Our road crews keep asking for a stand-in for the man who waves traffic past the works. I want a life-size flagger mannequin in ordinary work clothes, with one arm that waves a light baton all shift. It should pass for a person from a moving car: 1.6 to 2.0 m to the top of the hard hat, in our stock XL rain suit, vest and safety shoes. The baton is the one we already buy: 520 mm long, 30 mm grip, 0.18 kg, 3.3 V lamps. Its tip should sweep at least 600 mm, about 30 waves a minute, and the crew should be able to change the pace.

It has to run 12 hours on one of the 12 V, 60 Ah D26 batteries from our trucks (260 x 173 x 200 mm, 15 kg), so budget about 30 W on average. It works outdoors in rain. It must stand by itself in 8 m/s of wind from any side; above that the crews have sandbags. The base gets a strip 700 mm long and 400 mm wide beside the lane, and nobody should lift more than 25 kg at once.

People will grab the arm, and sooner or later a truck mirror will hit the baton. A blocked arm must not push with more than 100 N at the baton's tip and must give up within 3 seconds. A hit should cost us a cheap part, not the drive. Someone in gloves must be able to stop it from behind in one move. We expect to sell 400 a year, and I'd like the build cost under 700 euros with the battery. How and where things are made is up to you.

The designer's answer:

**What the shift and the road ask for**

Thirty waves a minute for 12 hours is 30 × 60 × 12 = 21,600 waves a shift. At 30 W the motor and lamps draw 30 / 12 = 2.5 A on average, or 30 Ah, half of what the battery holds.

The moving arm with baton should stay near 1.2 kg. With its centre at most 0.3 m from the shoulder, gravity asks for 1.2 × 9.81 × 0.3 = 3.5 N m. I design for 5 N m, to cover sleeve drag and reversal. There are two abuse cases: a blow on the baton, and somebody leaning on the shoulder, which I take as 250 N fore and aft at the arm's hub.

**Where the battery goes**

Inside the chest the battery would be out of sight, but the figure would become one lift of at least 35 kg, with 15 kg of it at chest height. It stands behind the heels instead, across two rails, and is carried separately. There it is also the ballast, so a 15 mm webbing strap with a cam buckle ties it down to the two steel angles under it.

The rails are 220 mm apart, so each leg stands directly over a rail. A side wind of 8 m/s gives 38 Pa × 1.2 × about 0.45 m² = 21 N at about 1 m height, or 21 N m. The weight holds with 35 × 9.81 × 0.11 = 38 N m. Wind from the front meets about 0.7 m² and gives 32 N m, but the rear feet stand about 0.17 m behind the centre of mass, which holds 58 N m. A wider track would fit the 400 mm strip and resist more, but the legs would then stand on cross beams. The narrow stand serves in the wind, but a push on the baton's tip topples it, at about 30 N from the front and only 20 N from the side. Outriggers must take the feet out to the strip's edges, and removable ballast must be clamped to the front of the rails, its mass worked out so that the arm's key gives first in a push along the swing, and the baton's cradle in one from the side. A push straight at the shoulder hardly loads either. My 250 N there asks for 250 × 1.42 = 355 N m, and from the front the stand now holds 58, so ballast and outriggers must be worked out for this push too, or the stand anchored, and then tested.

**A steel skeleton under a thin skin**

A load-bearing plastic body would need thick mouldings and expensive tools. At 400 a year I prefer a welded frame of 30 × 30 × 2 mm tube in S235: two leg posts, a hip bar, a spine and a short shoulder bar. The skin only fills the clothes. It is 2 mm ABS, vacuum-formed in halves, which needs cheap tools and 3 degrees of draft. The shells are screwed to bent tabs on the frame through rubber washers, and four aluminium straps hold the torso's side seams. The head is rotationally moulded PVC.

The posts slide about 200 mm over 25 mm spigots on the stand. A spring pin through each post rests on the spigot's top, and one M8 bolt clamps the two tubes wall to wall.

**Making an arm wave without sensors**

A motor directly on the shoulder would have to reverse 43,200 times a shift and would need end switches. A crank and rocker lets the motor turn one way only, and its geometry sets the travel. Crank 30, rod 150, lever 50 and centres 155 mm give a swing of 74 degrees. The angle between rod and lever stays between 51 and 128 degrees, so the linkage never nears a jam.

The baton's tip is 628 mm from the shoulder's axis, so it travels 2 × 628 × sin 36.9° = about 750 mm. The baton moves from just below level to about 69 degrees above it.

In mid-stroke the crank needs about 5 × 30/50 = 3 N m. A brushed 12 V worm gearmotor is rated at 15 N m and 25 rpm, and runs at 40 rpm unloaded. It costs far less than a servo, and its worm holds the arm without a brake. A speed board chops the supply between 62 and 96 per cent, which sets the pace.

**When the arm is blocked or hit**

The board limits the motor to 12 A, where it gives 19 N m. That is at most 19 × 50/30 = 32 N m at the shoulder in mid-stroke, or some 50 N at the baton's tip. Near the ends of the swing the crank multiplies its force, so current alone is not a limit there.

The arm's hub therefore sits on an aluminium key: 5 × 12 mm × about 97 MPa × 7.5 mm = 44 N m, or 70 N at the tip. A truck mirror should shear this key. Two circlips keep the arm on its shaft even then.

A stalled worm would still hold the arm against whoever is caught. After 2 s at its limit the board therefore waits 0.2 s, turns the motor back for 0.15 s through a full bridge and latches off: 2.35 s in all. That is at most 40 × 6 × 0.15 = 36 degrees of crank. At 28 degrees of crank from an end of the swing the motor's limit can already give 19 × 50 × sin 52.5° / (30 × sin 34.6°) = 44 N m, and nearer still the key yields first. So the turn back never runs far enough past an end to press again, and it draws the tip back by about 5 degrees of swing or more, 628 × sin 5° = 55 mm.

At 70 N and the baton's highest point, 1.89 m, each leg takes 70 × 1.7 / 2 = 60 N m at its post bolt. If the drilled spigot carried that alone, it would see about 80 MPa, against 235.

**Shoulder and drive bracket**

The 15 mm stainless shaft runs in two sealed flange bearings about 100 mm apart. The 250 N push acts about 108 mm outside the outer bearing: 27 N m on a hollow section of 316 mm³ is about 85 MPa, where 304 stainless yields at about 205.

Motor and bearings share one bent bracket of 3 mm S355, so a single laser-cut wall sets the centre distance. An open U would twist under that push, so a welded gusset closes its underside. I estimate 1.5 mm of give at the hub, still to be tested.

The arm is a bent 25 × 1.5 mm aluminium tube between a milled hub and a cradle. Two hose clips draw the baton's grip into the cradle, so the baton needs no drilling.

**How 400 a year sets the processes**

Frame and stand are mainly sawn and drilled tube, welded in jigs. Stand parts are zinc-plated after welding, so closed tubes need drain holes; the body frame is painted. Crank, lever, tabs and bracket are laser-cut. Shaft, collar and rod are turned, and foam pads are cut from stock. Gearmotor, bearings, rod ends, control enclosure, baton, hat and clothes are bought.

**Wiring**

Two spring clips feed a 2 × 2.5 mm² lead that rises under the jacket to an IP65 box on the spine. The box holds a 15 A fuse, the speed knob and a 40 mm mushroom stop button, which stands out of a hemmed window in the back, 994 mm above the road. On the switch's plain stem its head would stand only 4 mm proud of the vest, too little for a glove; a stem 15 mm longer makes that 19 mm. The lamp lead crosses the shoulder through the shaft's 7 mm bore, where it only twists, and runs on inside the arm tube.

**Assembly and service**

The drive is built and turned over on the bench, then bolted to the spine with four screws. Sleeves inside the tube keep the bolts from crushing it. Electrics, idle arm and shells follow, then the clothes. The waving arm goes on after the clothes; its hub, key and circlip are reached by turning back the sleeve. Hat, battery and strap come last. A hatch in the back opens onto the drive.

**Check against the brief**

- Height: met, 1.80 m to the top of the hat, between 1.6 and 2.0. Whether it passes for a person is to be judged from a moving car.
- Stock clothes and baton: met for the baton, whose 30 mm grip has a 30.1 mm seat; the XL suit is still to be tried on the shells. The clothes are not unaltered: jacket and vest need an opening in the back, and the shoes are pierced for the spigots. Do you accept that?
- Sweep: met, about 750 mm where 600 is asked.
- Pace: met by calculation, about 22 to 35 waves a minute under load: 62 and 96 per cent of 40, less some 3 for the load.
- Running time: met if the mean draw stays at the budgeted 30 W, which takes 30 of 60 Ah; the current is to be measured.
- Rain: to be tested. The motor is only IP53 and relies on the suit, and the neck is open; if water gets through, the motor needs a hood.
- Wind: met by calculation at 8 m/s with the battery in place; it tips at about 11. The battery is the only ballast: if it slid off, only 20 × 9.81 × 0.11 = 22 N m would meet a side wind's 21, so its strap must be closed.
- Base: met, 628 mm long and 328 mm wide over the shoes, on a strip of 700 × 400.
- Lifting: met for the battery, 15 kg of the 25 allowed; figure and stand are to be weighed. A total of 35 kg would leave 20 kg for them, but adding up the pieces gives nearer 24 kg, close to the limit. If the outriggers take it over, the stand comes off at the two post bolts.
- Push at the tip: met by calculation, about 70 N where the key yields, plus some 5 N of the arm's own weight on the way down, against 100; the key's strength is to be tested with its set screw tight, since the screw's grip adds to it.
- Giving up: met by calculation; the board turns the motor back and latches off within 2.35 s, under the 3 s limit, so the worm doesn't hold the arm where it stopped. Both times are to be tested.
- A hit costs a cheap part: not met from the side, else to be tested; a sharp blow along the swing should shear the key. A slow push backward tips the figure first, at about 30 N, and the key gives no relief from a blow from the side. A cheap cradle must snap before the shaft bends, at a load still to be worked out, and a cord must catch the baton.
- Stop from behind: to be tried with gloves. One push does it, and the longer stem lifts the button's head clear of the vest. But it also cuts the board's supply: pressed while the arm holds someone, it cancels the turn back, and the worm keeps its grip. The board must stay fed until it has turned the motor back.
- Cost: not costed; parts, work and battery must be added up against the 700 euros before release. The wiper-type motor, formed shells, sawn tube and lack of sensors serve it.

One more weak spot: the crank's guard is open where the rod leaves it. Only the closed torso keeps fingers out there. A switch must cut the motor when the hatch opens; its place and its wiring are still to be worked out.

The outriggers with their ballast, the snapping cradle with its cord, the hatch switch and the stop button's new wiring are not in the model that follows. All of them hold up its release for safety, the cradle for repair costs too.

design.py (build123d, millimetres) builds the pieces and their assembly, and ends with product, the parts list, where each made piece names the folder of its shop programs. Its other words: bodies: what moves as one, the first standing still; joins: how the copies of a body hold; joints: a tree, each at 0 in the pose drawn; loops: pins that close a linkage; cables: drawn only; order: each copy with the way it comes from, and how far; show: about six seconds of the product at work; slings: cloth or cord fast to two bodies; in_place: wound, tied or threaded where it sits; yearly: how many are made in a year; spec: the ratings, loads, sizes and flows of such a product; drives: what moves each axis; tools: tool points with their payload. Part 1 of 3:

FILE: design.py
"""Traffic flagger robot: a dressed mannequin on a tube stand. A worm gearmotor swings its left arm and light baton through a crank and rocker."""

import math
from bisect import bisect
from functools import cache
from itertools import accumulate

from build123d import *


FAR = 2000
ON_FLOOR, UNDER_TOP = (Align.CENTER, Align.CENTER, Align.MIN), (Align.CENTER, Align.CENTER, Align.MAX)

# ---- Skin. A fold is (x0, y0, height, x1, y1, height, width) on its panel's plane.
CLOTH, SHELL_WALL, CLOTH_PLAY, SHELL_GAP = 1.0, 2.0, 0.2, 0.6
WAIST_GRIP = 0.3  # the trousers' elastic squeezes the hip shells
SUIT_LIFT, TROUSER_LIFT = SHELL_WALL + CLOTH_PLAY, SHELL_WALL - WAIST_GRIP
VEST_LIFT, TAPE_LIFT = SUIT_LIFT + CLOTH, SUIT_LIFT + 2 * CLOTH
DRAFT, SKIRT = 3, 8  # every last leans in by DRAFT and runs SKIRT past its seam

# Torso: X runs up the side seam, which leans back; Z points forward. Rows: height, half width, front, back, fullness.
LEAN, SEAM_X, SEAM_Z = 6, -25, 1000
TORSO = Pos(SEAM_X, 0, SEAM_Z) * Rot(0, LEAN - 90, 0) * Pos(-SEAM_Z, 0, 0)
SHOULDER_ROWS = [(1380, 187, 136, 103, 2.4), (1422, 196, 131, 102, 2.2), (1465, 187, 117, 97, 2.1),
                 (1498, 170, 102, 74, 2.0), (1524, 122, 93, 51, 2.0), (1543, 78, 88, 37, 2.1), (1562, 64, 86, 32, 2.2)]
JACKET_ROWS = [(820, 184, 122, 148, 2.9), (870, 184, 126, 159, 2.9), (920, 181, 137, 164, 2.8), (990, 176, 149, 158, 2.6),
               (1070, 172, 156, 148, 2.6), (1160, 172, 156, 132, 2.6), (1250, 174, 147, 117, 2.6), (1330, 179, 138, 107, 2.6), *SHOULDER_ROWS]
CHEST_ROWS = [(850, 170, 100, 146, 2.6), (1050, 150, 121, 125, 2.6), (1145, 156, 131, 115, 2.6), (1250, 169, 142, 104, 2.6),
              (1330, 177, 137, 97, 2.6), *SHOULDER_ROWS]
JACKET_FOLDS = {1: [(1130, 10, 0, 1000, 18, 24, 36), (1000, -150, 4, 1170, -128, 3, 15), (990, 140, 4, 1150, 120, 3, 15),
                    (1280, -70, 4, 1410, -55, 3, 14), (1280, 65, 3, 1400, 60, 3, 14), (872, -185, 2, 884, -70, 4, 12)],
                -1: [(985, -120, 6, 1045, -140, 3, 18), (1120, -105, 3, 1330, -80, 4, 15), (1120, 105, 3, 1330, 80, 4, 15), (860, -160, 3, 850, 150, 4, 12),
                     (900, -150, 4, 935, -70, 4, 12), (1110, -10, 3, 1380, 5, 3, 16)]}
FLAP_FOLD = (1010, 8, 0, 820, 8, 96, 38)  # below the zip the right front hangs open
ARMHOLE_Y, JACKET_HEM, NECK_TOP, NAPE_TOP, CHEST_HEM = 190, 838, 1548, 1558, 895
ZIP_W, ZIP_FOOT, HEM_W, BINDING_W = 6, 1040, 26, 8
ROOT_AT, ROOT_RIM, ROOT_NECK, IDLE_ROOT_HOLE = 16, (35, 44), 24, (30, 36)  # where the sleeves are set into the armholes
VEST_HEM, VEST_NECK, VEST_NAPE, YOKE_Y = 970, 1458, 1535, 84
TAPE_W, LOW_TAPE, HIGH_TAPE, BRACE_IN, BRACE_OUT = 48, 1046, 1180, 133, 164
BRACE_SLANT, BRACE_PIVOT, BRACE_FOOT = 13, Vector(1510, -148), 1225  # the back braces run inward from the shoulders

# Collar: X up its axis, Y backward, Z to the right. Rows: height, front, back, half width, fullness.
COLLAR_TILT, COLLAR_Z, COLLAR_H = 15, 1533, 56
COLLAR = Pos(0, 0, COLLAR_Z) * Rot(0, -COLLAR_TILT, 0) * Plane.ZX.location
COLLAR_ROWS = [(-8, -120, 72, 106, 2.6), (6, -132, 74, 97, 2.5), (20, -138, 78, 87, 2.2), (40, -124, 81, 80, 2.2), (66, -104, 86, 74, 2.3)]
COLLAR_FOLDS = [(58, -80, 5, 8, -55, 4, 9), (42, -50, 3, 30, 50, 4, 9)]

# Left leg: X runs up the side seam, which leans forward; Z points forward. Rows: height, outer side, inner side, front, back.
LEG_LEAN, ANKLE_X, ANKLE_Z = -3.5, -40, 150
LEGS = Pos(ANKLE_X, 0, ANKLE_Z) * Rot(0, LEG_LEAN - 90, 0) * Pos(-ANKLE_Z, 0, 0)
LEG_FULL = {1: 2.0, -1: 2.5}
WAIST_ROWS = [(858, -172, 24, 52, 152), (874, -172, 25, 51, 153), (892, -172, 26, 50, 154)]
TROUSER_ROWS = [(128, -168, -52, 42, 113), (180, -170, -50, 50, 115), (240, -170, -50, 52, 115), (330, -172, -46, 55, 123), (430, -174, -40, 55, 132), (505, -176, -34, 54, 143),
                (570, -177, -27, 61, 133), (630, -177, -20, 64, 123), (700, -177, -9, 65, 131), (770, -176, 13, 66, 153), (825, -174, 23, 63, 160), *WAIST_ROWS]
LEG_ROWS = [(220, -152, -68, 38, 76), (290, -160, -60, 42, 86), (339, -162, -58, 39, 89), (388, -162, -58, 36, 92), (500, -163, -52, 42, 100), (640, -170, -28, 56, 116),
            (710, -172, -12, 59, 126), (776, -172, 12, 57, 147), (825, -172, 18, 54, 150), *WAIST_ROWS]
TROUSER_FOLDS = {-1: [(625, -160, 4, 520, -125, 7, 10), (600, -172, 6, 500, -150, 10, 8), (470, -140, 5, 330, -152, 4, 9), (278, -172, 9, 250, -120, 3, 12),
                      (205, -172, 8, 185, -135, 3, 11), (740, -174, 6, 665, -140, 7, 10), (400, -75, 4, 600, -55, 5, 12)],
                 1: [(300, -160, 6, 255, -80, 5, 13), (215, -70, 5, 190, -160, 5, 12), (370, -130, 3, 620, -150, 5, 13), (640, -60, 3, 760, -120, 3, 14)]}
TROUSER_HEM, KNEE_SEAM, TROUSER_TOP, LEG_LOW, LEG_TOP, LEG_GAP = 143, 632, 876, 235, 872, 1

# Arms: X along the upper arm, Y toward the forearm. Ribs: inner edge, outer edge, height outward, height inward.
SHAFT_X, SHAFT_Z, ARM_Y = 25, 1420, 236
UPPER_ARM, ARM_RAISE, ELBOW_BEND, ARM_TOE_IN = 230, 40, 104, 5
HUB = Pos(SHAFT_X, -ARM_Y, SHAFT_Z) * Rot(0, 180 + ARM_RAISE, 0) * Plane.ZX.location
ARM = HUB * Rot(ARM_TOE_IN, 0, 0)
FOREARM = ARM * Pos(UPPER_ARM, 0, 0) * Rot(0, 0, ELBOW_BEND) * Plane.YZ.location
CAP_RIBS = [(-69, 7, -69, -7, -3, -3), (-64, 18, -64, -18, 9, 26), (-51, 31, -51, -32, 25, 56), (-30, 40, -30, -43, 37, 72), (0, 46, 0, -51, 44, 74)]
SLEEVE_RIBS = [*CAP_RIBS, (50, 56, 50, -65, 45, 46), (100, 66, 100, -70, 42, 35), (156, 75, 178, -71, 42, 35), (173, 76, 236, -48, 44, 35), (181, 79, 279, -14, 44, 34),
               (184, 85, 296, 28, 42, 33), (183, 94, 292, 80, 40, 32), (173, 124, 284, 140, 38, 32), (156, 180, 269, 200, 37, 33), (145, 222, 238, 244, 31, 30),
               (141, 248, 206, 265, 24, 24), (142, 268, 182, 275, 18, 18), (140, 286, 176, 292, 17, 17)]
SLEEVE_FOLDS = {-1: [(-45, 0, 3, 20, 15, 5, 10), (30, -35, 3, 170, -15, 5, 14), (50, 30, 4, 140, 40, 3, 12), (168, 60, 6, 178, 22, 6, 9), (200, 62, 8, 225, 18, 8, 10),
                     (215, 110, 4, 262, 170, 5, 10), (190, 135, 4, 205, 238, 5, 11)], 1: []}
SLEEVE_FULL, SLEEVE_FLAT, CUFF_SEAM, CUFF_END = 2.5, 40, 90, 275
IDLE_X, IDLE_Y = ROOT_AT, ARMHOLE_Y + CLOTH + SLEEVE_FLAT  # the right arm hangs beside the body
IDLE = Pos(IDLE_X, IDLE_Y, SHAFT_Z) * Rot(180, 0, 0) * Plane.ZX.location
IDLE_RIBS = [*CAP_RIBS, (60, 52, 60, -62, 49, 43), (130, 50, 130, -74, 52, 35), (260, 52, 260, -80, 57, 35), (400, 44, 400, -72, 52, 35), (500, 38, 500, -66, 46, 35),
             (555, 18, 555, -50, 31, 26), (590, 12, 590, -44, 24, 21)]
IDLE_FOLDS = {-1: [(40, 20, 3, 220, -20, 5, 14), (270, -55, 5, 290, 25, 5, 11), (420, 15, 3, 520, -25, 4, 12)], 1: []}
IDLE_SEAM, IDLE_END = 380, 578

# Head. Rows: height, front, back, half width, fullness of the face. A feature is (y, z, width, height, rise).
HEAD_WALL, HEAD_MID, NECK_ROUND, FACE_LOW, FACE_TOP = 3, -12, 6, 1585, 1680
HEAD_ROWS = [(1506, -40, 52, 48, 2.0), (1535, -42, 54, 48, 2.0), (1554, -48, 55, 49, 2.0), (1563, -78, 55, 51, 1.8), (1568, -106, 55, 53, 1.8), (1578, -117, 56, 57, 1.9),
             (1590, -116, 57, 61, 2.0), (1605, -118, 58, 66, 2.1), (1625, -116, 60, 71, 2.3), (1650, -114, 63, 74, 2.5), (1672, -117, 66, 76, 2.5),
             (1700, -112, 63, 75, 2.3), (1730, -98, 50, 66, 2.2), (1752, -74, 30, 48, 2.0), (1764, -44, 8, 25, 2.0), (1767, -24, -2, 10, 2.0)]
FEATURES = [(0, 1630, 12, 10, 13), (0, 1644, 9, 14, 9), (12, 1625, 8, 7, 4), (0, 1608, 19, 5.5, 5), (0, 1597, 16, 5.5, 5), (0, 1602.5, 24, 3, -2),
            (31, 1654, 18, 10, -8), (32, 1654, 12, 5.5, 3.5), (30, 1669, 22, 6, 2), (42, 1632, 16, 14, 3)]
EAR_X, EAR_Z, EAR_W, EAR_H, EAR_RISE, EAR_DISH, EAR_RAKE = -25, 1640, 34, 52, 8, 5, 12  # the ears lie close, without undercut

# Hard hat. Its profile (radius along the hat, height) is narrowed to HAT_OVAL across.
HAT_X, HAT_Z, HAT_OVAL, HAT_WALL, HAT_PEAK = -25, 1670, 0.88, 2.5, 138
HAT_RIM = [(114, 0), (114, 3), (110, 6), (107, 27), (104, 29)]
HAT_DOME = [(104, 29), (99, 58), (89, 87), (70, 109), (37, 125), (4, 130)]
PEAK_R, PEAK_Z, PEAK_DROOP = 88, 5.5, 7
CREST, CREST_W = [(-109, 10), (-100, 72), (-84, 108), (-55, 123), (-12, 127)], 36
BAND_Z, BAND_W, BAND_T, BAND_GRIP, STRAP_X, STRAP_W, JAW_Z = 1679, 20, 2, 0.2, -61, 8, 1552
NAPE_STRAP = [(10, 1684), (16, 1644), (48, 1620), (90, 1616), (90, 1646), (48, 1650), (32, 1662), (30, 1684)]
EAR_STRAP = [(-61, 1570), (-21, 1593), (27, 1642), (21, 1649), (-26, 1601), (-61, 1580)]
KNOB_X, KNOB_Z, KNOB_D, KNOB_H = 64, 1631, 32, 19

# Shoe, on its sole. Rows: along, inner edge, outer edge, underside, top.
SHOE_ROWS = [(-178, 10, -2, 30, 48), (-172, 26, -18, 24, 62), (-155, 40, -35, 16, 74), (-125, 47, -47, 6, 78), (-95, 48, -51, 0, 76), (-60, 44, -49, 0, 84),
             (-25, 39, -44, 0, 98), (20, 39, -42, 0, 100), (50, 34, -36, 0, 96), (66, 22, -24, 0, 88), (72, 8, -10, 0, 70)]
SOLE_T, WELT, SHOE_WALL, SHOE_MOUTH, LACE_XS, LACE_Y = 24, 3, 3, (8, 42, 27), (-104, -86, -68, -50), 22
TREAD = [(-108, 6), (-92, 6), (-76, 6), (-60, 6), (-32, 24), (26, 6), (44, 6)]  # grooves and the arch: along, width

# ---- Holes
CLEAR = {3: 3.4, 4: 4.5, 5: 5.5, 6: 6.6, 8: 9}
PITCH = {3: 0.5, 4: 0.7, 5: 0.8, 6: 1, 8: 1.25}
CLINCH = {4: (5.4, 7.9, 2), 6: (8.7, 11, 4)}  # hole, body, height
LEAD_IN, TIGHT, DRAIN_D = 0.5, 0.04, 10

# ---- Stand
TUBE_WALL, TUBE_R, TRACK, STAND_X = 2, 3, 220, -43
RAIL, RAIL_L, RAIL_Z = 35, 620, 38
SOCKET, SOCKET_L, SOCKET_WALL = 40, 242, 1.5  # 2 of play round the rail, for the tubes' tolerance and seam
RAIL_TOP = RAIL_Z + RAIL / 2
DECK = RAIL_TOP + SOCKET_WALL
SOCKET_Z = DECK - SOCKET / 2
SIDES = (-TRACK / 2, TRACK / 2)
CAP_T, CAP_PLUG, CAP_SQUEEZE = 4, 12, 0.2
FOOT_AT, FOOT_D, FOOT_H, FOOT_STUD = RAIL_L / 2 - 24, 28, 10, 30
RIVET_NUT_D, RIVET_NUT_L, RIVET_NUT_HEAD = 11, 16, 13  # countersunk flush, so that they pass the sockets
CROSS_XS, CROSS_L = (-100, 0), TRACK - SOCKET
ANGLE, ANGLE_T, ANGLE_L, ANGLE_SPAN = 25, 3, TRACK - RAIL, 130
SPIGOT, SPIGOT_L, LOCK_Z, STOP_PIN = 25, 225, 185, 6

# ---- Battery: JIS D26 case with tapered posts
BATTERY_X, BATTERY_W, BATTERY_L, BATTERY_H, BATTERY_LID, BATTERY_STEP = 167, 173, 260, 198, 24, 12
BAIL_T, BAIL_H, BAIL_TILT = 5, 10, 4
BATTERY_STRAP, STRAP_BUCKLE = (15, 1.5, -38), (9, 35, 21)  # width, thickness and place: it passes between two cell plugs, clear of the bail
POLE_X, POLE_Y, POLE_H, POLE_DS, POLE_TAPER = -50, 100, 18, (19.5, 17.9), 1 / 9
CLIP_L, CLIP_W, CLIP_GRIP, CLIP_SPREAD, CLIP_PIVOT, CLIP_TURN, CLIP_RISE = 100, 11, 44, 14, 36, 42, 12

# ---- Frame
TUBE, POST_L, HIP_L, SPINE_L, SHOULDER_L = 30, 770.5, TRACK + 30, 620, 160
POST_Z = DECK + SOLE_T
HIP_Z = POST_Z + POST_L + TUBE / 2
SPINE_Z = HIP_Z + TUBE / 2
PLATE_T, PLATE_R, CRUSH_D, CRUSH_WALL, CRUSH_HOLE = 3, 3, 10, 1.5, 10.2
# Each post bolt bears, through a sleeve, on the spigot's front wall and clamps it flat to the post's.
SPIGOT_X, POST_SLEEVE_D, POST_SLEEVE_L, POST_SLEEVE_HOLE = (SPIGOT - TUBE) / 2 + TUBE_WALL, 12, 27, 12.5
NECK_Z, NECK_D, NECK_HOLES = SPINE_Z + SPINE_L, 80, [(0, -30), (24, 18), (-24, 18)]
WELL_D, WELL_L, WELL_RIM_D, WELL_RIM, WELL_BULGE = 9.6, 13, 14, 1.5, 11
TAB_W, TAB_FOOT, TAB_HOLE = 25, 28, TUBE / 2 + PLATE_T
TABS = {"calf": (-90.5, 37), "hip": (-135, 68.5), "chest": (-140, 104.5), "shoulder": (-112.5, 109.5)}  # from the front shell to the back shell
CALF_Z, SEAT_Z = 340, 812
# The torso's tabs, with the y and z of their screws: the middle one stands on edge and bears weight, the others lie flat and bear side loads.
TORSO_TABS = [("chest", -(TUBE + TAB_W) / 2, 924), ("chest", 0, 1120), ("shoulder", 35, SHAFT_Z - TUBE / 2 - TAB_HOLE)]
DIMPLES = {1: [(1352, 30, -9.5, 1356, 30, -9.5, 45)], -1: [(1406, 28, -9, 1410, 28, -9, 45)]}  # sink the shoulder screws under the jacket
STRAP_XS, SEAM_STRAP, SEAM_PITCH, SEAM_BEND = (1050, 1200), (60, 20, 1.5), 36, 16  # straps across the side seams
SEAT_Y = TRACK / 2 - TUBE / 2 - TAB_HOLE
SEAL_D, SEAL_T = 16, 3  # rubber washers on both sides of a shell
HATCH_X, HATCH_L, HATCH_W, HATCH_LAP, HATCH_SCREWS, WINDOW_R = 1240, 140, 210, (20, 32), (55, 121), 12
WINDOW_X, WINDOW_L, WINDOW_W = 1010, 56, 124  # for the controls, through shell, jacket and vest

# ---- Drive. The bracket's own X and Y are the product's x and z about the shoulder shaft; its Z points to the left.
CRANK_R, ROD_L, LEVER_R, CENTRES = 30, 150, 50, 155
MOTOR_WAY, LEVER_WAY = 237, 180 - ARM_RAISE  # the lever is square to the upper arm, so both key seats lie in one line
DRIVE = Pos(SHAFT_X, -TUBE / 2, SHAFT_Z) * Plane.XZ.location
MOTOR_AT = Vector(CENTRES, 0).rotate(Axis.Z, MOTOR_WAY)
LEVER_PIN = Vector(LEVER_R, 0).rotate(Axis.Z, LEVER_WAY)


def corner(a, b, opposite):
    """The angle between the sides a and b of a triangle."""
    return math.degrees(math.acos((a * a + b * b - opposite * opposite) / (2 * a * b)))


def heading(v):
    return math.degrees(math.atan2(v.Y, v.X))


CRANK_WAY = heading(LEVER_PIN - MOTOR_AT) + corner(CRANK_R, (LEVER_PIN - MOTOR_AT).length, ROD_L)
CRANK_PIN = MOTOR_AT + Vector(CRANK_R, 0).rotate(Axis.Z, CRANK_WAY)
SWING = [corner(CENTRES, LEVER_R, ROD_L + reach) - (MOTOR_WAY - LEVER_WAY) for reach in (-CRANK_R, CRANK_R)]
BRACKET_W, BRACKET_H, BRACKET_BACK, BRACKET_R, SHAFT_SLOT, ACCESS_D = 124, 92, 45, 14, 17, 12
BRACKET_BOLTS = [(-SHAFT_X, y) for y in (32, -28, -61, -193)]
GUSSET_FOOT, GUSSET_TIP, GUSSET_NIP = -42, -4, 6
BEARING_PITCH, BEARING_D, BEARING_EAR, BEARING_T, BEARING_BODY, RING_D, RING_H, RING_SCREW = 53, 36, 7, 6.5, 13, 22, 18.5, 15.7  # KFL002
SHAFT_D, SHAFT_PLAY, SHAFT_BORE, SHAFT_START, SHAFT_L = 15, 0.02, 7, 4, 238
CIRCLIP_D, CIRCLIP_T, CIRCLIP_GAP, GROOVE_D, GROOVE_W = 18.7, 1, 2, 14.3, 1.1  # DIN 471 15 x 1
KEY, KEY_L, KEY_SEAT, KEY_ROOM = 5, 12, 3, 2.3  # DIN 6885 B, square-ended
LINK_T, LINK_EYE, LINK_TIP, LINK_Z = 12, 16, 9, PLATE_T + RING_H
COLLAR_D, COLLAR_T = 28, 12
COLLAR_AT = BRACKET_W - PLATE_T - RING_H - COLLAR_T
SPACER_D, SPACER_BORE, SPACER_L, SPACER_EDGE = 12, 8.2, 11, 0.3
BALL_D, BALL_W, EYE_D, EYE_W, EYE_REACH, EYE_THREAD = 15.9, 12, 24, 9, 36, 17  # rod end SI8T/K, ISO 12240-4
ROD_Z, ROD_D, ROD_CUT, ROD_THREAD = LINK_Z + LINK_T + SPACER_L + BALL_W / 2, 8, 104, 22
MOTOR_PCD, MOTOR_PILOT, MOTOR_BOSS, MOTOR_SHAFT, MOTOR_NECK = 50.8, 26, 14, 16, 20
CASE_R, CASE_T, WORM_AT, WORM_R, CAN_D, CAN_FROM, CAN_L = 42, 36, 37, 15, 68, 46, 104
WORM_Z = -MOTOR_BOSS - CASE_T / 2 - 5
PLUG_AT, PLUG_SIZE, MOTOR_PLUG = (18, -20, -MOTOR_BOSS - CASE_T - 3), (22, 30, 14), (18, 24, 10)
MOTOR_SCREWS = [Vector(MOTOR_PCD / 2, 0).rotate(Axis.Z, 60 + 120 * k) for k in range(3)]
GUARD_R, GUARD_H, GUARD_L, GUARD_WALL, GUARD_RIM, GUARD_ROUND, GUARD_ROOT = 56, 72, 66, 1.5, 72, 10, 4
GUARD, GUARD_PLATE = Pos(MOTOR_AT) * Rot(0, 0, MOTOR_WAY - 180), (232, 198)
GUARD_SCREWS = [(x, side * y) for x, y in ((-46, 46), (45, 65)) for side in (-1, 1)]
FLINGER_D, FLINGER_BORE, FLINGER_T, FLINGER_Y = 50, 14.5, 2, ARMHOLE_Y - 15  # a drip ring inside the armhole

# ---- Arm
HUB_W, HUB_BACK, HUB_FRONT, HUB_FLOOR, HUB_BOLT, HUB_PLAY = 35, 20, 62, 22, 44, 0.4
HUB_ON_SHAFT = ARM_Y - TUBE / 2 - SHAFT_START
KEY_SEATS = [LINK_Z + LINK_T / 2 - SHAFT_START, HUB_ON_SHAFT]
GROOVES = [HUB_ON_SHAFT + side * ((HUB_W + HUB_PLAY) / 2 + CIRCLIP_T - GROOVE_W / 2) for side in (-1, 1)]
CORE_D, CORE_WALL, CORE_R, CORE_SEAT, CORE_END, LEAD_HOLE, LEAD_AT = 25, 1.5, 50, 25.2, 120, 10, 88
ARM_PIN = 5.1  # close holes for the cross bolts, which keep the forearm from rolling
JACK_D, JACK_L, JACK_AT, JACK_TIP, COUPLER_AT, COUPLER_L, COUPLER_Z = 6, 12, -6, (3.5, 9), 16, 30, -32  # slim plugs, which pass the shaft and both grommets
CORE_TANGENT = CORE_R * math.tan(math.radians(ELBOW_BEND / 2))
PAD_D, PAD_L, PAD_AT, IDLE_PADS = 70, 60, 104, (150, 420)
CAP_PAD, CAP_PAD_AT, CAP_PAD_END, CAP_PAD_T = (46, 34, 40), (16, -2), 32, 20  # two radii and their distance
CUFF_PAD_D, CUFF_PAD_BORE, CUFF_PAD_L, CUFF_PAD_AT = 50, 28, 30, 222
IDLE_START, IDLE_BOLT, IDLE_L = 120, 145, 520
HOLDER_D, HOLDER_AT, HOLDER_L, HOLDER_SEAT, HOLDER_WAY, CRADLE_L, HOLDER_BOLT = 35, 85, 110, 30.1, 22, 50, 103
BAND_CLAMPS, BAND_CLAMP_W, BAND_CLAMP_T = (155, 182), 9, 0.7
BATON_AT, BATON_L, BATON_RED, BATON_D, GRIP_D, GRIP_L = 125, 520, 300, 40, 30, 162
BATON_WALL, BATON_SPIGOT, LAMP_STRIP, BATON_CAP = 1.5, 16, 14, (42, 7)

# ---- Control box. Its own Y is up and its Z points backward.
BOX_Z, BOX_W, BOX_H, BOX_D, BOX_T, BOX_R, BOX_POST = 1010, 108, 148, 75, 2.5, 5, 12
BOX = Pos(TUBE / 2, 0, BOX_Z) * Plane.YZ.location
BOX_FLANGE, BOX_BOLTS, LID_D, GASKET_T, GASKET_SQUEEZE = (22, 188, 4), (-85, 85), 15, 1.5, 0.3
BOX_FLOOR, LID_Z = BOX_FLANGE[2] + BOX_T, BOX_FLANGE[2] + BOX_D
BOX_RIM = LID_Z - LID_D - GASKET_T + GASKET_SQUEEZE
LID_SCREWS = [(x * (BOX_W - BOX_POST) / 2, y * (BOX_H - BOX_POST) / 2) for x in (-1, 1) for y in (-1, 1)]
BOARD, BOARD_T, BOARD_PITCH, BOARD_HOLE, BOARD_Y, BOSS_D, BOSS_H = 75, 1.6, 68, 3.2, 8, 7, 7
BOARD_HOLES = [(x * BOARD_PITCH / 2, y * BOARD_PITCH / 2) for x in (-1, 1) for y in (-1, 1)]
BOARD_PLUGS = {"J1": (-20, -32), "J2": (-20, 32), "RV1": (22, -32), "J4": (24, 32)}  # supply, motor, speed knob, lamp
POWER_PLUG, POWER_PITCH, POWER_PIN, SIGNAL_PLUG = (15.6, 8.2, 22), 7.2, 4.5, (5.8, 10)  # XT60, JST XH
CONTROL_Y, CONTROLS = -16, {"fuse": (-38, 16), "switch": (0, 22), "speed": (39, 7)}  # place, thread
PORTS = {"supply": (0, -1, 42, 20), "motor": (-24, 1, 46, 20), "lamp": (30, 1, 46, 12)}  # across, wall, depth, thread
PORT_RIM, PORT_BACK, PORT_L, PORT_GRIP, PORT_PLUG = 2.5, 6, 14, 7, 2.2  # a plug is PORT_PLUG x its thread long
PANEL_PLAY, PANEL_NUT, BUSH_L, TAG_L, TAG_Y = 0.3, 3, 9, 8, 6
FUSE_BODY, SWITCH_BODY, POT_BODY = (20, 20, 30, 9), (28, 30, 28, 3), (17, 17, 9, 8)  # across, up, deep, corner
MUSHROOM_D, MUSHROOM_H, MUSHROOM_TOP, MUSHROOM_STEM = 40, 14, 63, 20  # the head stands clear of the vest
TWIN_D, CORE_WIRE_D, LAMP_D, BOOT_AT, BOOT_L = 6.5, 3, 3, (181, 0, 300), 50


# ---- Sculpted surfaces
def eased(rows, step):
    """Rows at even steps, on curves that pass through the given ones and never overshoot them."""
    gaps = [math.hypot(b[0] - a[0], max(abs(v - u) for u, v in zip(a[1:], b[1:]))) for a, b in zip(rows, rows[1:])]
    rates = [[(v - u) / h for u, v in zip(a, b)] for a, b, h in zip(rows, rows[1:], gaps)]
    slopes = [rates[0], *([2 * p * q / (p + q) if p * q > 0 else 0 for p, q in zip(a, b)] for a, b in zip(rates, rates[1:])), rates[-1]]
    run, out = [0, *accumulate(gaps)], []
    count = round(run[-1] / step)
    for s in (run[-1] * i / count for i in range(count + 1)):
        k = min(bisect(run, s), len(gaps)) - 1
        t, h = (s - run[k]) / gaps[k], gaps[k]
        out.append([(1 + 2 * t) * (1 - t) ** 2 * a + t * (1 - t) ** 2 * h * p + t * t * (3 - 2 * t) * b + t * t * (t - 1) * h * q
                    for a, b, p, q in zip(rows[k], rows[k + 1], slopes[k], slopes[k + 1])])
    return out


def full(value, n):
    """A sine or cosine, swelled to a superellipse of fullness n."""
    return math.copysign(abs(value) ** (2 / n), value)


def spaced(points, shares):
    """Points at the given shares of the way along a chain of points."""
    run = [0, *accumulate(math.dist(a, b) for a, b in zip(points, points[1:]))]
    spots = [(min(bisect(run, run[-1] * share), len(points) - 1) - 1, run[-1] * share) for share in shares]
    return [Vector(*(u + (v - u) * (s - run[i]) / (run[i + 1] - run[i]) for u, v in zip(points[i], points[i + 1]))) for i, s in spots]


def fold_height(p, x0, y0, h0, x1, y1, h1, width):
    t = min(max(((p.X - x0) * (x1 - x0) + (p.Y - y0) * (y1 - y0)) / ((x1 - x0) ** 2 + (y1 - y0) ** 2), 0), 1)
    return (h0 + (h1 - h0) * t) * math.exp(-(math.hypot(p.X - x0 - (x1 - x0) * t, p.Y - y0 - (y1 - y0) * t) / width) ** 2)


def last(ribs, side, folds=(), step=20, count=32):
    """The net of a half form on one side of z = 0: an arch over each rib (x0, y0, x1, y1, height, fullness)."""
    net = []
    for x0, y0, x1, y1, high, n in eased(ribs, step):
        lean = math.tan(math.radians(DRAFT)) * (high + SKIRT) / math.hypot(x1 - x0, y1 - y0)
        arch = []
        for turn in (k * math.pi / 240 for k in range(241)):
            rise = full(math.sin(turn), n)
            t = 0.5 - (0.5 - lean * rise) * full(math.cos(turn), n)
            arch.append((x0 + (x1 - x0) * t, y0 + (y1 - y0) * t, (high + SKIRT) * rise - SKIRT))
        row = spaced(arch, [k / count for k in range(count + 1)])
        net.append([Vector(p.X, p.Y, side * (p.Z + math.tanh((p.Z + SKIRT) / 30) * sum(fold_height(p, *fold) for fold in folds))) for p in row])
    outward = (net[1][count // 2] - net[0][count // 2]).cross(net[1][-1] - net[1][0]).Z * side > 0
    return net if outward else [row[::-1] for row in net]


def lifted(net, lift, closed=False):
    """The net, moved outward square to itself."""
    out, size = [], len(net[0])
    for i, row in enumerate(net):
        below, above = net[max(i - 1, 0)], net[min(i + 1, len(net) - 1)]
        beside = [(j - 1, (j + 1) % size) if closed else (max(j - 1, 0), min(j + 1, size - 1)) for j in range(size)]
        out.append([row[j] + (above[j] - below[j]).cross(row[b] - row[a]).normalized() * lift for j, (a, b) in enumerate(beside)])
    return out


def wires(net, closed=False):
    return [Wire([Edge.make_spline(row, periodic=closed, parameters=list(range(len(row) + closed)))]) for row in net]


def lofted(net):
    return Shell.make_loft(wires(net)).face()


def between(under, over, rims=None):
    """The sheet between two lofted faces."""
    return Solid(Shell([under, over, *[Face.make_surface_from_curves(a, b) for a, b in zip(*(rims or (under.edges(), over.edges())))]]))


@cache
def surface(form, side, lift):
    return lofted(lifted(form(side), lift))


def layer(form, side, lift, thick):
    """A sheet that lies on a half form."""
    return between(surface(form, side, lift), surface(form, side, lift + thick))


def panel(form, side, lift=0, thick=CLOTH, x=(-FAR, FAR), y=(-FAR, FAR), low=0, high=FAR):
    """A cloth panel or plastic shell: a layer, trimmed at its seam and to the given limits."""
    sheet = layer(form, side, lift, thick)
    with BuildPart() as part:
        add(sheet)
        with Locations((x[0], y[0], side * (low + high) / 2)):
            Box(x[1] - x[0], y[1] - y[0], high - low, align=(Align.MIN, Align.MIN, Align.CENTER), mode=Mode.INTERSECT)
    return part.part


def mirrored(piece, plane=Plane.XZ):
    with BuildPart() as part:
        mirror(piece, about=plane)
    return part.part


def torso_ribs(rows, side):
    return [(x, -half, x, half, front if side > 0 else back, n) for x, half, front, back, n in rows]


def leg_ribs(rows, side):
    return [(x, outer, x, inner, front if side > 0 else back, LEG_FULL[side]) for x, outer, inner, front, back in rows]


def arm_ribs(ribs, side):
    return [(*edges, inner if side > 0 else outer, SLEEVE_FULL) for *edges, outer, inner in ribs]


@cache
def jacket_form(side):
    return last(torso_ribs(JACKET_ROWS, side), side, JACKET_FOLDS[side] + [FLAP_FOLD] * (side > 0), 19, 44)


@cache
def close_form(side):
    """The jacket's form without the open flap."""
    return last(torso_ribs(JACKET_ROWS, side), side, JACKET_FOLDS[side], 19, 44)


def slanted_form(side):
    """The jacket's form, turned so that the left back brace runs along X."""
    return [[BRACE_PIVOT + (p - BRACE_PIVOT).rotate(Axis.Z, BRACE_SLANT) for p in row] for row in jacket_form(side)]


def chest_form(side):
    return last(torso_ribs(CHEST_ROWS, side), side, DIMPLES[side])


def collar_form(side):
    return last([(x, front, x, back, half, n) for x, front, back, half, n in COLLAR_ROWS], side, COLLAR_FOLDS, 9, 36)


def trouser_form(side):
    return last(leg_ribs(TROUSER_ROWS, side), side, TROUSER_FOLDS[side], 15, 28)


def leg_form(side):
    return last(leg_ribs(LEG_ROWS, side), side, (), 25, 24)


def sleeve_form(side):
    return last(arm_ribs(SLEEVE_RIBS, side), side, SLEEVE_FOLDS[side], 12, 24 if side < 0 else 16)


def idle_form(side):
    return last(arm_ribs(IDLE_RIBS, side), side, IDLE_FOLDS[side], 12, 24 if side < 0 else 16)


def relief(p):
    """How far the face or the right ear stands out from the plain head."""
    forward = sum(rise * math.exp(-((p.Y - at) / wide) ** 2 - ((p.Z - level) / tall) ** 2) for y, level, wide, tall, rise in FEATURES for at in {y, -y})
    u, v = (p.X - EAR_X - (p.Z - EAR_Z) * math.tan(math.radians(EAR_RAKE))) / (EAR_W / 2), (p.Z - EAR_Z) / (EAR_H / 2)
    ear = EAR_RISE * (1 + u / 2) * math.exp(-(u * u + v * v) ** 3) - EAR_DISH * math.exp(-12 * ((u + 0.2) ** 2 + v * v) ** 2)
    return Vector(-forward * (p.X < HEAD_MID), ear, 0)


@cache
def head_net(face=True):
    """Rings round the head from the neck up, with or without its features."""
    net, rows = [], eased(HEAD_ROWS, 4)
    for z, front, back, half, n in (row for k, row in enumerate(rows) if k % 2 == 0 or FACE_LOW < row[0] < FACE_TOP):
        turns = [k * math.pi / 240 for k in range(241)]
        fine = [(HEAD_MID - full(math.cos(t), m) * depth, half * full(math.sin(t), m), z)
                for t in turns for depth, m in [(HEAD_MID - front, n) if t < math.pi / 2 else (back - HEAD_MID, 2.2)]]
        right = [p + relief(p) * face for p in spaced(fine, [k / 56 for k in range(57)])]
        net.append(right + [Vector(p.X, -p.Y, p.Z) for p in right[-2:0:-1]])
    return net


def head_body(rings, radius):
    """A loft through rings, rounded at the foot of the neck."""
    body = Solid.make_loft(wires(rings, True))
    with BuildPart() as part:
        add(body)
        fillet(part.faces().sort_by(Axis.Z)[0].edges(), radius)
    return part.part


@cache
def skull():
    return head_body(head_net(), NECK_ROUND)


# ---- Clothing: a stock rain suit and vest, drawn panel by panel as they are worn, without seam allowances
ARMHOLES, LEFT_HALF, ZIP = (-ARMHOLE_Y, ARMHOLE_Y), (-FAR, 0), (-ZIP_W / 2, ZIP_W / 2)
LEFT_FRONT, RIGHT_FRONT = (-ARMHOLE_Y, ZIP[0]), (ZIP[1], ARMHOLE_Y)
HEM, BINDING = (JACKET_HEM, JACKET_HEM + HEM_W), (VEST_HEM, VEST_HEM + BINDING_W)
WAIST_TAPE, CHEST_TAPE = (LOW_TAPE, LOW_TAPE + TAPE_W), (HIGH_TAPE, HIGH_TAPE + TAPE_W)


def control_window():
    with BuildSketch() as sketch:
        with Locations((WINDOW_X, 0)):
            RectangleRounded(WINDOW_L, WINDOW_W, WINDOW_R)
    return sketch.sketch


def opened(back, windows):
    with BuildPart() as part:
        add(back)
        extrude(windows, -FAR, mode=Mode.SUBTRACT)
    return part.part


def make_jacket_front_left():
    return panel(close_form, 1, SUIT_LIFT, x=(JACKET_HEM, NECK_TOP), y=LEFT_FRONT)


def make_jacket_front_right():
    return panel(jacket_form, 1, SUIT_LIFT, x=(JACKET_HEM, NECK_TOP), y=RIGHT_FRONT)


def make_jacket_zip():
    return panel(jacket_form, 1, SUIT_LIFT, x=(ZIP_FOOT, NECK_TOP), y=ZIP)


def make_jacket_back():
    return opened(panel(jacket_form, -1, SUIT_LIFT, x=(JACKET_HEM, NAPE_TOP), y=ARMHOLES), control_window())


def make_jacket_hem_left():
    return panel(close_form, 1, VEST_LIFT, x=HEM, y=LEFT_FRONT)


def make_jacket_hem_right():
    return panel(jacket_form, 1, VEST_LIFT, x=HEM, y=RIGHT_FRONT)


def make_jacket_hem_back():
    return panel(jacket_form, -1, VEST_LIFT, x=HEM)


def make_collar_left():
    return panel(collar_form, -1, x=(0, COLLAR_H))


def make_collar_right():
    return mirrored(make_collar_left(), Plane.XY)


def make_vest_front_left():
    return panel(jacket_form, 1, VEST_LIFT, x=(VEST_HEM, VEST_NECK), y=LEFT_FRONT)


def make_vest_front_right():
    return panel(jacket_form, 1, VEST_LIFT, x=(VEST_HEM, VEST_NECK), y=RIGHT_FRONT)


def make_vest_zip():
    return panel(jacket_form, 1, VEST_LIFT, 2 * CLOTH, (VEST_HEM, VEST_NECK), ZIP)


def make_vest_back():
    return opened(panel(jacket_form, -1, VEST_LIFT, x=(VEST_HEM, VEST_NAPE), y=ARMHOLES), control_window())


def make_vest_binding_left():
    return panel(jacket_form, 1, TAPE_LIFT, x=BINDING, y=LEFT_FRONT)


def make_vest_binding_right():
    return panel(jacket_form, 1, TAPE_LIFT, x=BINDING, y=RIGHT_FRONT)


def make_vest_binding_back():
    return panel(jacket_form, -1, TAPE_LIFT, x=BINDING)


def make_vest_yoke_left():
    return panel(jacket_form, 1, VEST_LIFT, x=(VEST_NECK, VEST_NAPE), y=(-ARMHOLE_Y, -YOKE_Y))


def make_vest_yoke_right():
    return panel(jacket_form, 1, VEST_LIFT, x=(VEST_NECK, VEST_NAPE), y=(YOKE_Y, ARMHOLE_Y))


def make_waist_tape_left():
    return panel(jacket_form, 1, TAPE_LIFT, x=WAIST_TAPE, y=LEFT_FRONT)


def make_waist_tape_right():
    return panel(jacket_form, 1, TAPE_LIFT, x=WAIST_TAPE, y=RIGHT_FRONT)


def make_waist_tape_back():
    return panel(jacket_form, -1, TAPE_LIFT, x=WAIST_TAPE)


def make_chest_tape_left():
    return panel(jacket_form, 1, TAPE_LIFT, x=CHEST_TAPE, y=LEFT_FRONT)


def make_chest_tape_right():
    return panel(jacket_form, 1, TAPE_LIFT, x=CHEST_TAPE, y=RIGHT_FRONT)


def make_chest_tape_back():
    return panel(jacket_form, -1, TAPE_LIFT, x=CHEST_TAPE)


def make_brace_front_left():
    return panel(jacket_form, 1, TAPE_LIFT, x=(HIGH_TAPE + TAPE_W, NECK_TOP), y=(-BRACE_OUT, -BRACE_IN))


def make_brace_front_right():
    return panel(jacket_form, 1, TAPE_LIFT, x=(HIGH_TAPE + TAPE_W, NECK_TOP), y=(BRACE_IN, BRACE_OUT))


def make_brace_back_left():
    return panel(slanted_form, -1, TAPE_LIFT, x=(BRACE_FOOT, NECK_TOP), y=(-BRACE_OUT, -BRACE_IN))


def make_brace_back_right():
    return mirrored(make_brace_back_left())


def make_trouser_front_left():
    return panel(trouser_form, 1, TROUSER_LIFT, x=(TROUSER_HEM, TROUSER_TOP), y=LEFT_HALF)


def make_trouser_front_right():
    return mirrored(make_trouser_front_left())


def make_trouser_seat_left():
    return panel(trouser_form, -1, TROUSER_LIFT, x=(KNEE_SEAM, TROUSER_TOP), y=LEFT_HALF)


def make_trouser_seat_right():
    return mirrored(make_trouser_seat_left())


def make_trouser_calf_left():
    return panel(trouser_form, -1, TROUSER_LIFT, x=(TROUSER_HEM, KNEE_SEAM))


def make_trouser_calf_right():
    return mirrored(make_trouser_calf_left())


def make_sleeve_outer():
    return panel(sleeve_form, -1, y=(-FAR, CUFF_SEAM))


@cache
def make_sleeve_inner():
    return panel(sleeve_form, 1, y=(-FAR, CUFF_SEAM), high=SLEEVE_FLAT)


def sleeve_mouth(sleeve):
    return Face(sleeve.faces().filter_by(Plane.XY).sort_by(Axis.Z)[-1].outer_wire())


def make_sleeve_root():
    """The slack of the waving sleeve, sewn into the armhole and tucked in as one deep pleat, which unfolds as the arm turns."""
    mouth = ARM * sleeve_mouth(make_sleeve_inner())
    armhole = Plane((SHAFT_X, -ARMHOLE_Y, SHAFT_Z), (1, 0, 0), (0, -1, 0))
    with BuildPart() as part:
        with BuildSketch(armhole):
            Circle(ROOT_NECK / 2 + CLOTH)
        extrude(amount=SLEEVE_FLAT)
        split(bisect_by=Plane(ARM).offset(SLEEVE_FLAT + CLOTH / 2))
        with BuildSketch(armhole), Locations((ROOT_AT - SHAFT_X, 0)):
            Ellipse(*ROOT_RIM)
        extrude(amount=CLOTH)
        extrude(mouth, CLOTH, dir=Plane(ARM).z_dir)
        with Locations(armhole):
            Hole(ROOT_NECK / 2)
    return part.part


def make_cuff_outer():
    return panel(sleeve_form, -1, y=(CUFF_SEAM, CUFF_END))


def make_cuff_inner():
    return panel(sleeve_form, 1, y=(CUFF_SEAM, CUFF_END))


def make_idle_sleeve_outer():
    return panel(idle_form, -1, x=(-FAR, IDLE_SEAM))


@cache
def make_idle_sleeve_inner():
    return panel(idle_form, 1, x=(-FAR, IDLE_SEAM), high=SLEEVE_FLAT)


def make_idle_sleeve_root():
    """Joins the idle sleeve to its armhole."""
    mouth = IDLE * sleeve_mouth(make_idle_sleeve_inner())
    with BuildPart() as part:
        extrude(mouth, CLOTH, dir=(0, -1, 0))
        with BuildSketch(Plane.XZ), Locations((ROOT_AT, SHAFT_Z)):
            Ellipse(*IDLE_ROOT_HOLE)
        extrude(amount=-IDLE_Y, mode=Mode.SUBTRACT)
    return part.part


def make_idle_cuff_outer():
    return panel(idle_form, -1, x=(IDLE_SEAM, IDLE_END))


def make_idle_cuff_inner():
    return panel(idle_form, 1, x=(IDLE_SEAM, IDLE_END))


# ---- Mannequin
def tab_seat(tab, side, y, z):
    """Where a shell lies on the foot of a frame tab; Z points outward."""
    return Pos(TABS[tab][side < 0], y, z) * Rot(0, -90 * side, 0)


def chest_seats(side):
    return [tab_seat(tab, side, y, z) for tab, y, z in TORSO_TABS]


def leg_seats(side, hand=-1):
    return [tab_seat("calf", side, hand * TRACK / 2, CALF_Z), tab_seat("hip", side, hand * SEAT_Y, SEAT_Z)]


@cache
def hatch_seats():
    """The hatch's four screws, square to the outside of the back shell."""
    rays = [Axis((HATCH_X + i * HATCH_SCREWS[0], j * HATCH_SCREWS[1], 0), (0, 0, -1)) for i in (-1, 1) for j in (-1, 1)]
    hits = [surface(chest_form, -1, 0).find_intersection_points(ray)[0] for ray in rays]
    return [Plane(point, z_dir=normal * -math.copysign(1, normal.Z)).offset(SHELL_WALL).location for point, normal in hits]


@cache
def seam_straps():
    """Where the straps lie on the torso's side seams: X points forward and Z outward."""
    places, rise = [], SEAM_PITCH / 2 * math.tan(math.radians(SEAM_BEND / 2)) + SHELL_WALL + WELL_RIM
    for x, hand in ((x, hand) for x in STRAP_XS for hand in (-1, 1)):
        (front, a), (back, b) = (max(surface(chest_form, side, 0).find_intersection_points(Axis((x, 0, side * SEAM_PITCH / 2), (0, 1, 0))), key=lambda hit: hand * hit[0].Y) for side in (1, -1))
        along = Vector(1, -(a.X / a.Y + b.X / b.Y) / 2, 0)
        places.append(Plane((front + back) / 2, front - back, (front - back).cross(along) * hand).offset(rise).location)
    return places


def strap_seat(side):
    """The underside of a seam strap at its front or back screw."""
    return Rot(0, side * SEAM_BEND / 2, 0) * Pos(side * SEAM_PITCH / 2, 0, 0)


def seam_seats(side):
    return [strap * strap_seat(side) * Pos(0, 0, -WELL_RIM) for strap in seam_straps()]


def drilled(blank, seats, d):
    with BuildPart() as part:
        add(blank)
        with Locations(*seats):
            Cylinder(d / 2, 8 * SHELL_WALL, mode=Mode.SUBTRACT)
    return part.part


def chest_shell(side):
    blank = panel(chest_form, side, 0, SHELL_WALL, (CHEST_HEM, NECK_TOP - SHELL_WALL), (SHELL_WALL - ARMHOLE_Y, ARMHOLE_Y - SHELL_WALL), SHELL_GAP / 2)
    return drilled(drilled(blank, seam_seats(side), WELL_D), [TORSO.inverse() * seat for seat in chest_seats(side)], CLEAR[6])


def make_chest_shell():
    return chest_shell(1)


def back_windows():
    """The service opening and the window for the controls."""
    window = control_window()
    with BuildSketch() as sketch:
        with Locations((HATCH_X, 0)):
            RectangleRounded(HATCH_L, HATCH_W, WINDOW_R)
        add(window)
    return sketch.sketch


def make_back_shell():
    return opened(drilled(chest_shell(-1), hatch_seats(), WELL_D), back_windows())


def make_seam_strap():
    """Its back leg lies along -X; its front leg is bent down."""
    length, width, thick = SEAM_STRAP
    with BuildPart() as part:
        with BuildSketch(Plane.XZ):
            with BuildLine():
                FilletPolyline((-length / 2, 0), (0, 0), Vector(length / 2, 0).rotate(Axis.Z, -SEAM_BEND), radius=thick)
                offset(amount=thick, side=Side.LEFT)
            make_face()
        extrude(amount=width / 2, both=True)
        with Locations(*[Rot(0, SEAM_BEND / 2, 0) * strap_seat(side) for side in (1, -1)]):
            Hole(CLEAR[5] / 2)
    return part.part


def make_hatch():
    long, wide = HATCH_L / 2 + HATCH_LAP[0], HATCH_W / 2 + HATCH_LAP[1]
    return drilled(panel(chest_form, -1, SHELL_WALL + WELL_RIM, SHELL_WALL, (HATCH_X - long, HATCH_X + long), (-wide, wide)), hatch_seats(), CLEAR[5])


def leg_shell(side):
    blank = panel(leg_form, side, 0, SHELL_WALL, (LEG_LOW, LEG_TOP), (-FAR, -LEG_GAP), SHELL_GAP / 2)
    return drilled(blank, [LEGS.inverse() * seat for seat in leg_seats(side)], CLEAR[6])


def make_leg_front_left():
    return leg_shell(1)


def make_leg_front_right():
    return mirrored(leg_shell(1))


def make_leg_back_left():
    return leg_shell(-1)


def make_leg_back_right():
    return mirrored(leg_shell(-1))


def make_head():
    floor, crown = HEAD_ROWS[0][0] + HEAD_WALL, HEAD_ROWS[-1][0] - HEAD_WALL
    rings = lifted(head_net(), -HEAD_WALL, True)
    rings[0], rings[-1] = ([Vector(p.X, p.Y, z) for p in ring] for ring, z in ((rings[0], floor), (rings[-1], crown)))
    outside, room = skull(), head_body(rings, NECK_ROUND - HEAD_WALL)
    with BuildPart() as part:
        add(outside)
        add(room, mode=Mode.SUBTRACT)
        with Locations(*[(x, y, floor) for x, y in NECK_HOLES]):
            Cylinder(WELL_D / 2, 4 * HEAD_WALL, mode=Mode.SUBTRACT)
    return part.part


# ---- Hard hat and shoes, bought
@cache
def hat_room():
    """The inside of the hat, open downward."""
    dome = [(r - HAT_WALL, z - HAT_WALL * k / (len(HAT_DOME) - 1)) for k, (r, z) in enumerate(HAT_DOME)]
    with BuildPart() as part:
        with BuildSketch(Plane.XZ):
            with BuildLine():
                Spline(*dome, tangents=[(-0.1, 1), (-1, 0)])
                Polyline(dome[-1], (0, dome[-1][1]), (0, -BAND_W), (HAT_RIM[2][0] - HAT_WALL, -BAND_W), dome[0])
            make_face()
        revolve()
    return part.part


def make_hard_hat():
    room, oval = hat_room(), Matrix([[1, 0, 0, 0], [0, HAT_OVAL, 0, 0], [0, 0, 1, 0], [0, 0, 0, 1]])
    with BuildPart() as crest:
        with BuildSketch(Plane.XZ):
            with BuildLine():
                Spline(*CREST)
                Polyline(CREST[-1], (CREST[-1][0], CREST[0][1]), CREST[0])
            make_face()
        extrude(amount=CREST_W / 2, both=True)
        fillet(crest.edges().filter_by(GeomType.BSPLINE), 2 * HAT_WALL)
    with BuildPart() as dome:
        with BuildSketch(Plane.XZ):
            with BuildLine():
                Spline(*HAT_DOME, tangents=[(-0.1, 1), (-1, 0)])
                Polyline(HAT_DOME[-1], (0, HAT_DOME[-1][1]), (0, 0), *HAT_RIM)
            make_face()
        revolve()
        with BuildSketch(Pos(PEAK_R - HAT_PEAK, 0, PEAK_Z) * Rot(0, -PEAK_DROOP, 0)):
            Circle(PEAK_R)
        extrude(amount=HAT_WALL + 1)
        add(crest.part)
        add(room, mode=Mode.SUBTRACT)
    with BuildPart() as part:
        add(dome.solid().transform_geometry(oval))
    return part.part


@cache
def webbing():
    """A layer round the head from the jaw to the brow, from which the straps are cut."""
    rings = [ring for ring in head_net(False) if JAW_Z - 12 < ring[0].Z < BAND_Z + 2 * BAND_W]
    under, over = (Shell.make_loft(wires(lifted(rings, lift, True), True)).face() for lift in (-BAND_GRIP, BAND_T - BAND_GRIP))
    return between(under, over, [[edge for edge in face.edges() if edge.is_closed] for face in (under, over)])


def make_hat_harness():
    """Headband, nape strap, and four lugs that carry the shell."""
    band, level = webbing(), BAND_Z + BAND_W / 2
    reach = HAT_DOME[0][0] - HAT_WALL + 1
    with BuildPart() as part:
        with BuildSketch(Plane.XZ):
            with Locations((0, level)):
                Rectangle(4 * HAT_PEAK, BAND_W)
            Polygon(*NAPE_STRAP, align=None)
        extrude(amount=HAT_PEAK, both=True)
        add(band, mode=Mode.INTERSECT)
        for turn in (45, 135, 225, 315):
            way = Vector(reach * math.cos(math.radians(turn)), reach * HAT_OVAL * math.sin(math.radians(turn)))
            tip = Vector(HAT_X, 0, level) + way
            root = band.find_intersection_points(Axis(tip, -way))[0][0]
            with BuildSketch(Plane(tip, z_dir=-way)):
                Circle(STRAP_W / 3)
            extrude(amount=(root - tip).length + BAND_T / 2)
    return part.part


def make_chin_strap():
    band = webbing()
    with BuildPart() as part:
        with BuildSketch(Plane.XZ):
            with Locations((STRAP_X, BAND_Z)):
                Rectangle(STRAP_W, BAND_Z - JAW_Z, align=(Align.CENTER, Align.MAX))
            Polygon(*EAR_STRAP, align=None)
            Polygon(*NAPE_STRAP, align=None, mode=Mode.SUBTRACT)
        extrude(amount=HAT_PEAK, both=True)
        add(band, mode=Mode.INTERSECT)
    return part.part


def knob(d, h, bore=0):
    """A fluted knob."""
    with BuildPart() as part:
        Cylinder(d / 2, h, align=ON_FLOOR)
        fillet(part.edges().sort_by(Axis.Z)[-1], 2)
        with PolarLocations(d / 2 + 0.6, 12):
            Cylinder(d / 14, h, align=ON_FLOOR, mode=Mode.SUBTRACT)
        if bore:
            Cylinder(bore / 2, h - 3, align=ON_FLOOR, mode=Mode.SUBTRACT)
    return part.part


def make_hat_ratchet():
    return knob(KNOB_D, KNOB_H)

def shoe_upper(wall):
    """The upper of the left shoe, or with a wall the room inside it."""
    sections = []
    for x, inner, outer, low, top in eased(SHOE_ROWS[1:-1] if wall else SHOE_ROWS, 12):
        base, half = low + SOLE_T - (0 if wall else 4), (inner - outer) / 2 - 1.5 * wall
        arch = [(x, (inner + outer) / 2 + half * full(math.cos(t), 2.6), base + (top - 1.5 * wall - base) * full(math.sin(t), 2.6))
                for t in (k * math.pi / 120 for k in range(121))]
        points = spaced(arch, [k / 12 for k in range(13)])
        sections.append(Wire([Edge.make_spline(points, parameters=list(range(13))), Edge.make_line(points[-1], points[0])]))
    return Solid.make_loft(sections)


@cache
def make_shoe_left():
    rows = [(SHOE_ROWS[0][0] - WELT, *SHOE_ROWS[0][1:]), *SHOE_ROWS[1:-1], (SHOE_ROWS[-1][0] + WELT, *SHOE_ROWS[-1][1:])]
    sole = Solid.make_loft([Wire.make_polygon([(x, outer - WELT, low - 2), (x, inner + WELT, low - 2), (x, inner + WELT, low + SOLE_T - 1), (x, outer - WELT, low + SOLE_T - 1)])
                            for x, inner, outer, low, _ in eased(rows, 12)])
    upper, room = shoe_upper(0), shoe_upper(SHOE_WALL)
    eyelets = [[max(upper.find_intersection_points(Axis((x, y, 0), (0, 0, 1))), key=lambda hit: hit[0].Z) for y in (-LACE_Y, 0, LACE_Y)] for x in LACE_XS]
    with BuildPart() as part:
        add(sole)
        add(upper)
        split(bisect_by=Plane.XY)
        for row in eyelets:
            with Locations(*[Plane(point, z_dir=normal) for point, normal in row[::2]]):
                Cylinder(5, 5)
            lace = Edge.make_three_point_arc(*[point + Vector(0, 0, 0.3) for point, _ in row])
            with BuildSketch(Plane(lace @ 0, z_dir=lace % 0)):
                Circle(1.7)
            sweep(path=lace)
        add(room, mode=Mode.SUBTRACT)
        with BuildSketch(Plane.XY.offset(2 * SOLE_T)):
            with Locations((SHOE_MOUTH[0], 0)):
                Ellipse(*SHOE_MOUTH[1:])
        extrude(amount=4 * SOLE_T, mode=Mode.SUBTRACT)
        for x, width in TREAD:
            with Locations((x, 0, 0)):
                Box(width, TRACK, 10, mode=Mode.SUBTRACT)
        with Locations((SPIGOT_X, 0)):
            Box(SPIGOT + 0.4, SPIGOT + 0.4, 3 * SOLE_T, mode=Mode.SUBTRACT)  # pierced for the spigot, relieved for its weld
            Box(SPIGOT + 10, SPIGOT + 10, 10, mode=Mode.SUBTRACT)
    return part.part


def make_shoe_right():
    return mirrored(make_shoe_left())


# ---- Stand and frame. A tube runs along Z from 0; a hole is (face, height, diameter, walls passed).
SLEEVED, POST_SLEEVED = [(CLEAR[6], 2), (CRUSH_HOLE, 1)], [(CLEAR[8], 2), (POST_SLEEVE_HOLE, 1)]
SPINE_HOLES = [*(("+Y", SHAFT_Z + z) for _, z in BRACKET_BOLTS), *(("-X", BOX_Z + z) for z in BOX_BOLTS)]
TUBES = {"rail": (RAIL, TUBE_WALL, RAIL_L, [("+X", RAIL_L / 2 + end * FOOT_AT, RIVET_NUT_D, 1) for end in (-1, 1)]),
         "rail_socket": (SOCKET, SOCKET_WALL, SOCKET_L, [("+X", SOCKET_L / 2, CLEAR[8], 1), ("-X", SOCKET_L / 2 - STAND_X, DRAIN_D, 1)]),
         "cross_member": (TUBE, TUBE_WALL, CROSS_L, [("+Y", z, DRAIN_D, 1) for z in (20, CROSS_L - 20)]),
         "spigot": (SPIGOT, TUBE_WALL, SPIGOT_L, [("+X", LOCK_Z - DECK, d, walls) for d, walls in POST_SLEEVED]),
         "leg_post": (TUBE, TUBE_WALL, POST_L, [*(("+X", LOCK_Z - POST_Z, d, walls) for d, walls in POST_SLEEVED),
                                                ("+Y", SPIGOT_L - SOLE_T + STOP_PIN / 2, STOP_PIN, 2), ("+X", POST_L - 20, DRAIN_D, 1)]),
         "hip_bar": (TUBE, TUBE_WALL, HIP_L, [("-Y", HIP_L / 2, DRAIN_D, 1)]),
         "spine": (TUBE, TUBE_WALL, SPINE_L, [(face, z - SPINE_Z, d, walls) for face, z in SPINE_HOLES for d, walls in SLEEVED]),
         "shoulder_bar": (TUBE, TUBE_WALL, SHOULDER_L, [*(("-X", IDLE_BOLT - TUBE / 2, d, walls) for d, walls in SLEEVED), ("+Y", 50, DRAIN_D, 1)])}
WAYS = {"+X": (1, 0, 0), "-X": (-1, 0, 0), "+Y": (0, 1, 0), "-Y": (0, -1, 0)}


def square_tube(size, wall, length, holes, sunk=0):
    with BuildPart() as part:
        with BuildSketch():
            RectangleRounded(size, size, TUBE_R)
            RectangleRounded(size - 2 * wall, size - 2 * wall, TUBE_R - wall, mode=Mode.SUBTRACT)
        extrude(amount=length)
        for face, z, d, walls in holes:
            with Locations(Plane(Vector(WAYS[face]) * size / 2 + Vector(0, 0, z), z_dir=WAYS[face])):
                Hole(d / 2, size * walls / 2)
                if sunk:
                    CounterSinkHole(d / 2, sunk / 2, wall, 90)
    return part.part


def make_rail():
    return square_tube(*TUBES["rail"], RIVET_NUT_HEAD)


def make_rail_socket():
    return square_tube(*TUBES["rail_socket"])


def make_cross_member():
    return square_tube(*TUBES["cross_member"])


def make_spigot():
    return square_tube(*TUBES["spigot"])


def make_leg_post():
    return square_tube(*TUBES["leg_post"])


def make_hip_bar():
    return square_tube(*TUBES["hip_bar"])


def make_spine():
    return square_tube(*TUBES["spine"])


def make_shoulder_bar():
    return square_tube(*TUBES["shoulder_bar"])


def make_battery_support():
    with BuildPart() as part:
        with BuildSketch():
            Rectangle(ANGLE, ANGLE_T, align=Align.MIN)
            Rectangle(ANGLE_T, ANGLE, align=Align.MIN)
        extrude(amount=ANGLE_L)
    return part.part


def channel(width, height, thick, radius):
    """The section of a sheet bent to a U that stands on y = 0."""
    with BuildSketch() as sketch:
        with Locations((0, height)):
            RectangleRounded(width, 2 * height, radius + thick)
            RectangleRounded(width - 2 * thick, 2 * (height - thick), radius, mode=Mode.SUBTRACT)
        Rectangle(width, height, align=(Align.CENTER, Align.MIN), mode=Mode.INTERSECT)
    return sketch.sketch


def frame_tab(front, back):
    """A strap across a frame tube, with a foot and a clinch nut for each shell."""
    section = Plane.XZ * channel(back - front - 2 * SEAL_T, TAB_FOOT, PLATE_T, PLATE_R)
    with BuildPart() as part:
        extrude(section, TAB_W / 2, both=True)
        with Locations(Plane.YZ.shift_origin((0, 0, TAB_HOLE))):
            Hole(CLINCH[6][0] / 2)
    return part.part


def make_calf_tab():
    return frame_tab(*TABS["calf"])


def make_hip_tab():
    return frame_tab(*TABS["hip"])


def make_chest_tab():
    return frame_tab(*TABS["chest"])


def make_shoulder_tab():
    return frame_tab(*TABS["shoulder"])


def make_neck_plate():
    with BuildPart() as part:
        with BuildSketch():
            Circle(NECK_D / 2)
        extrude(amount=PLATE_T)
        Hole(DRAIN_D / 2)
        with Locations(*NECK_HOLES):
            Hole(CLEAR[5] / 2)
    return part.part


# ---- Drive
BRACKET_FLAT = BRACKET_BACK - PLATE_T - PLATE_R
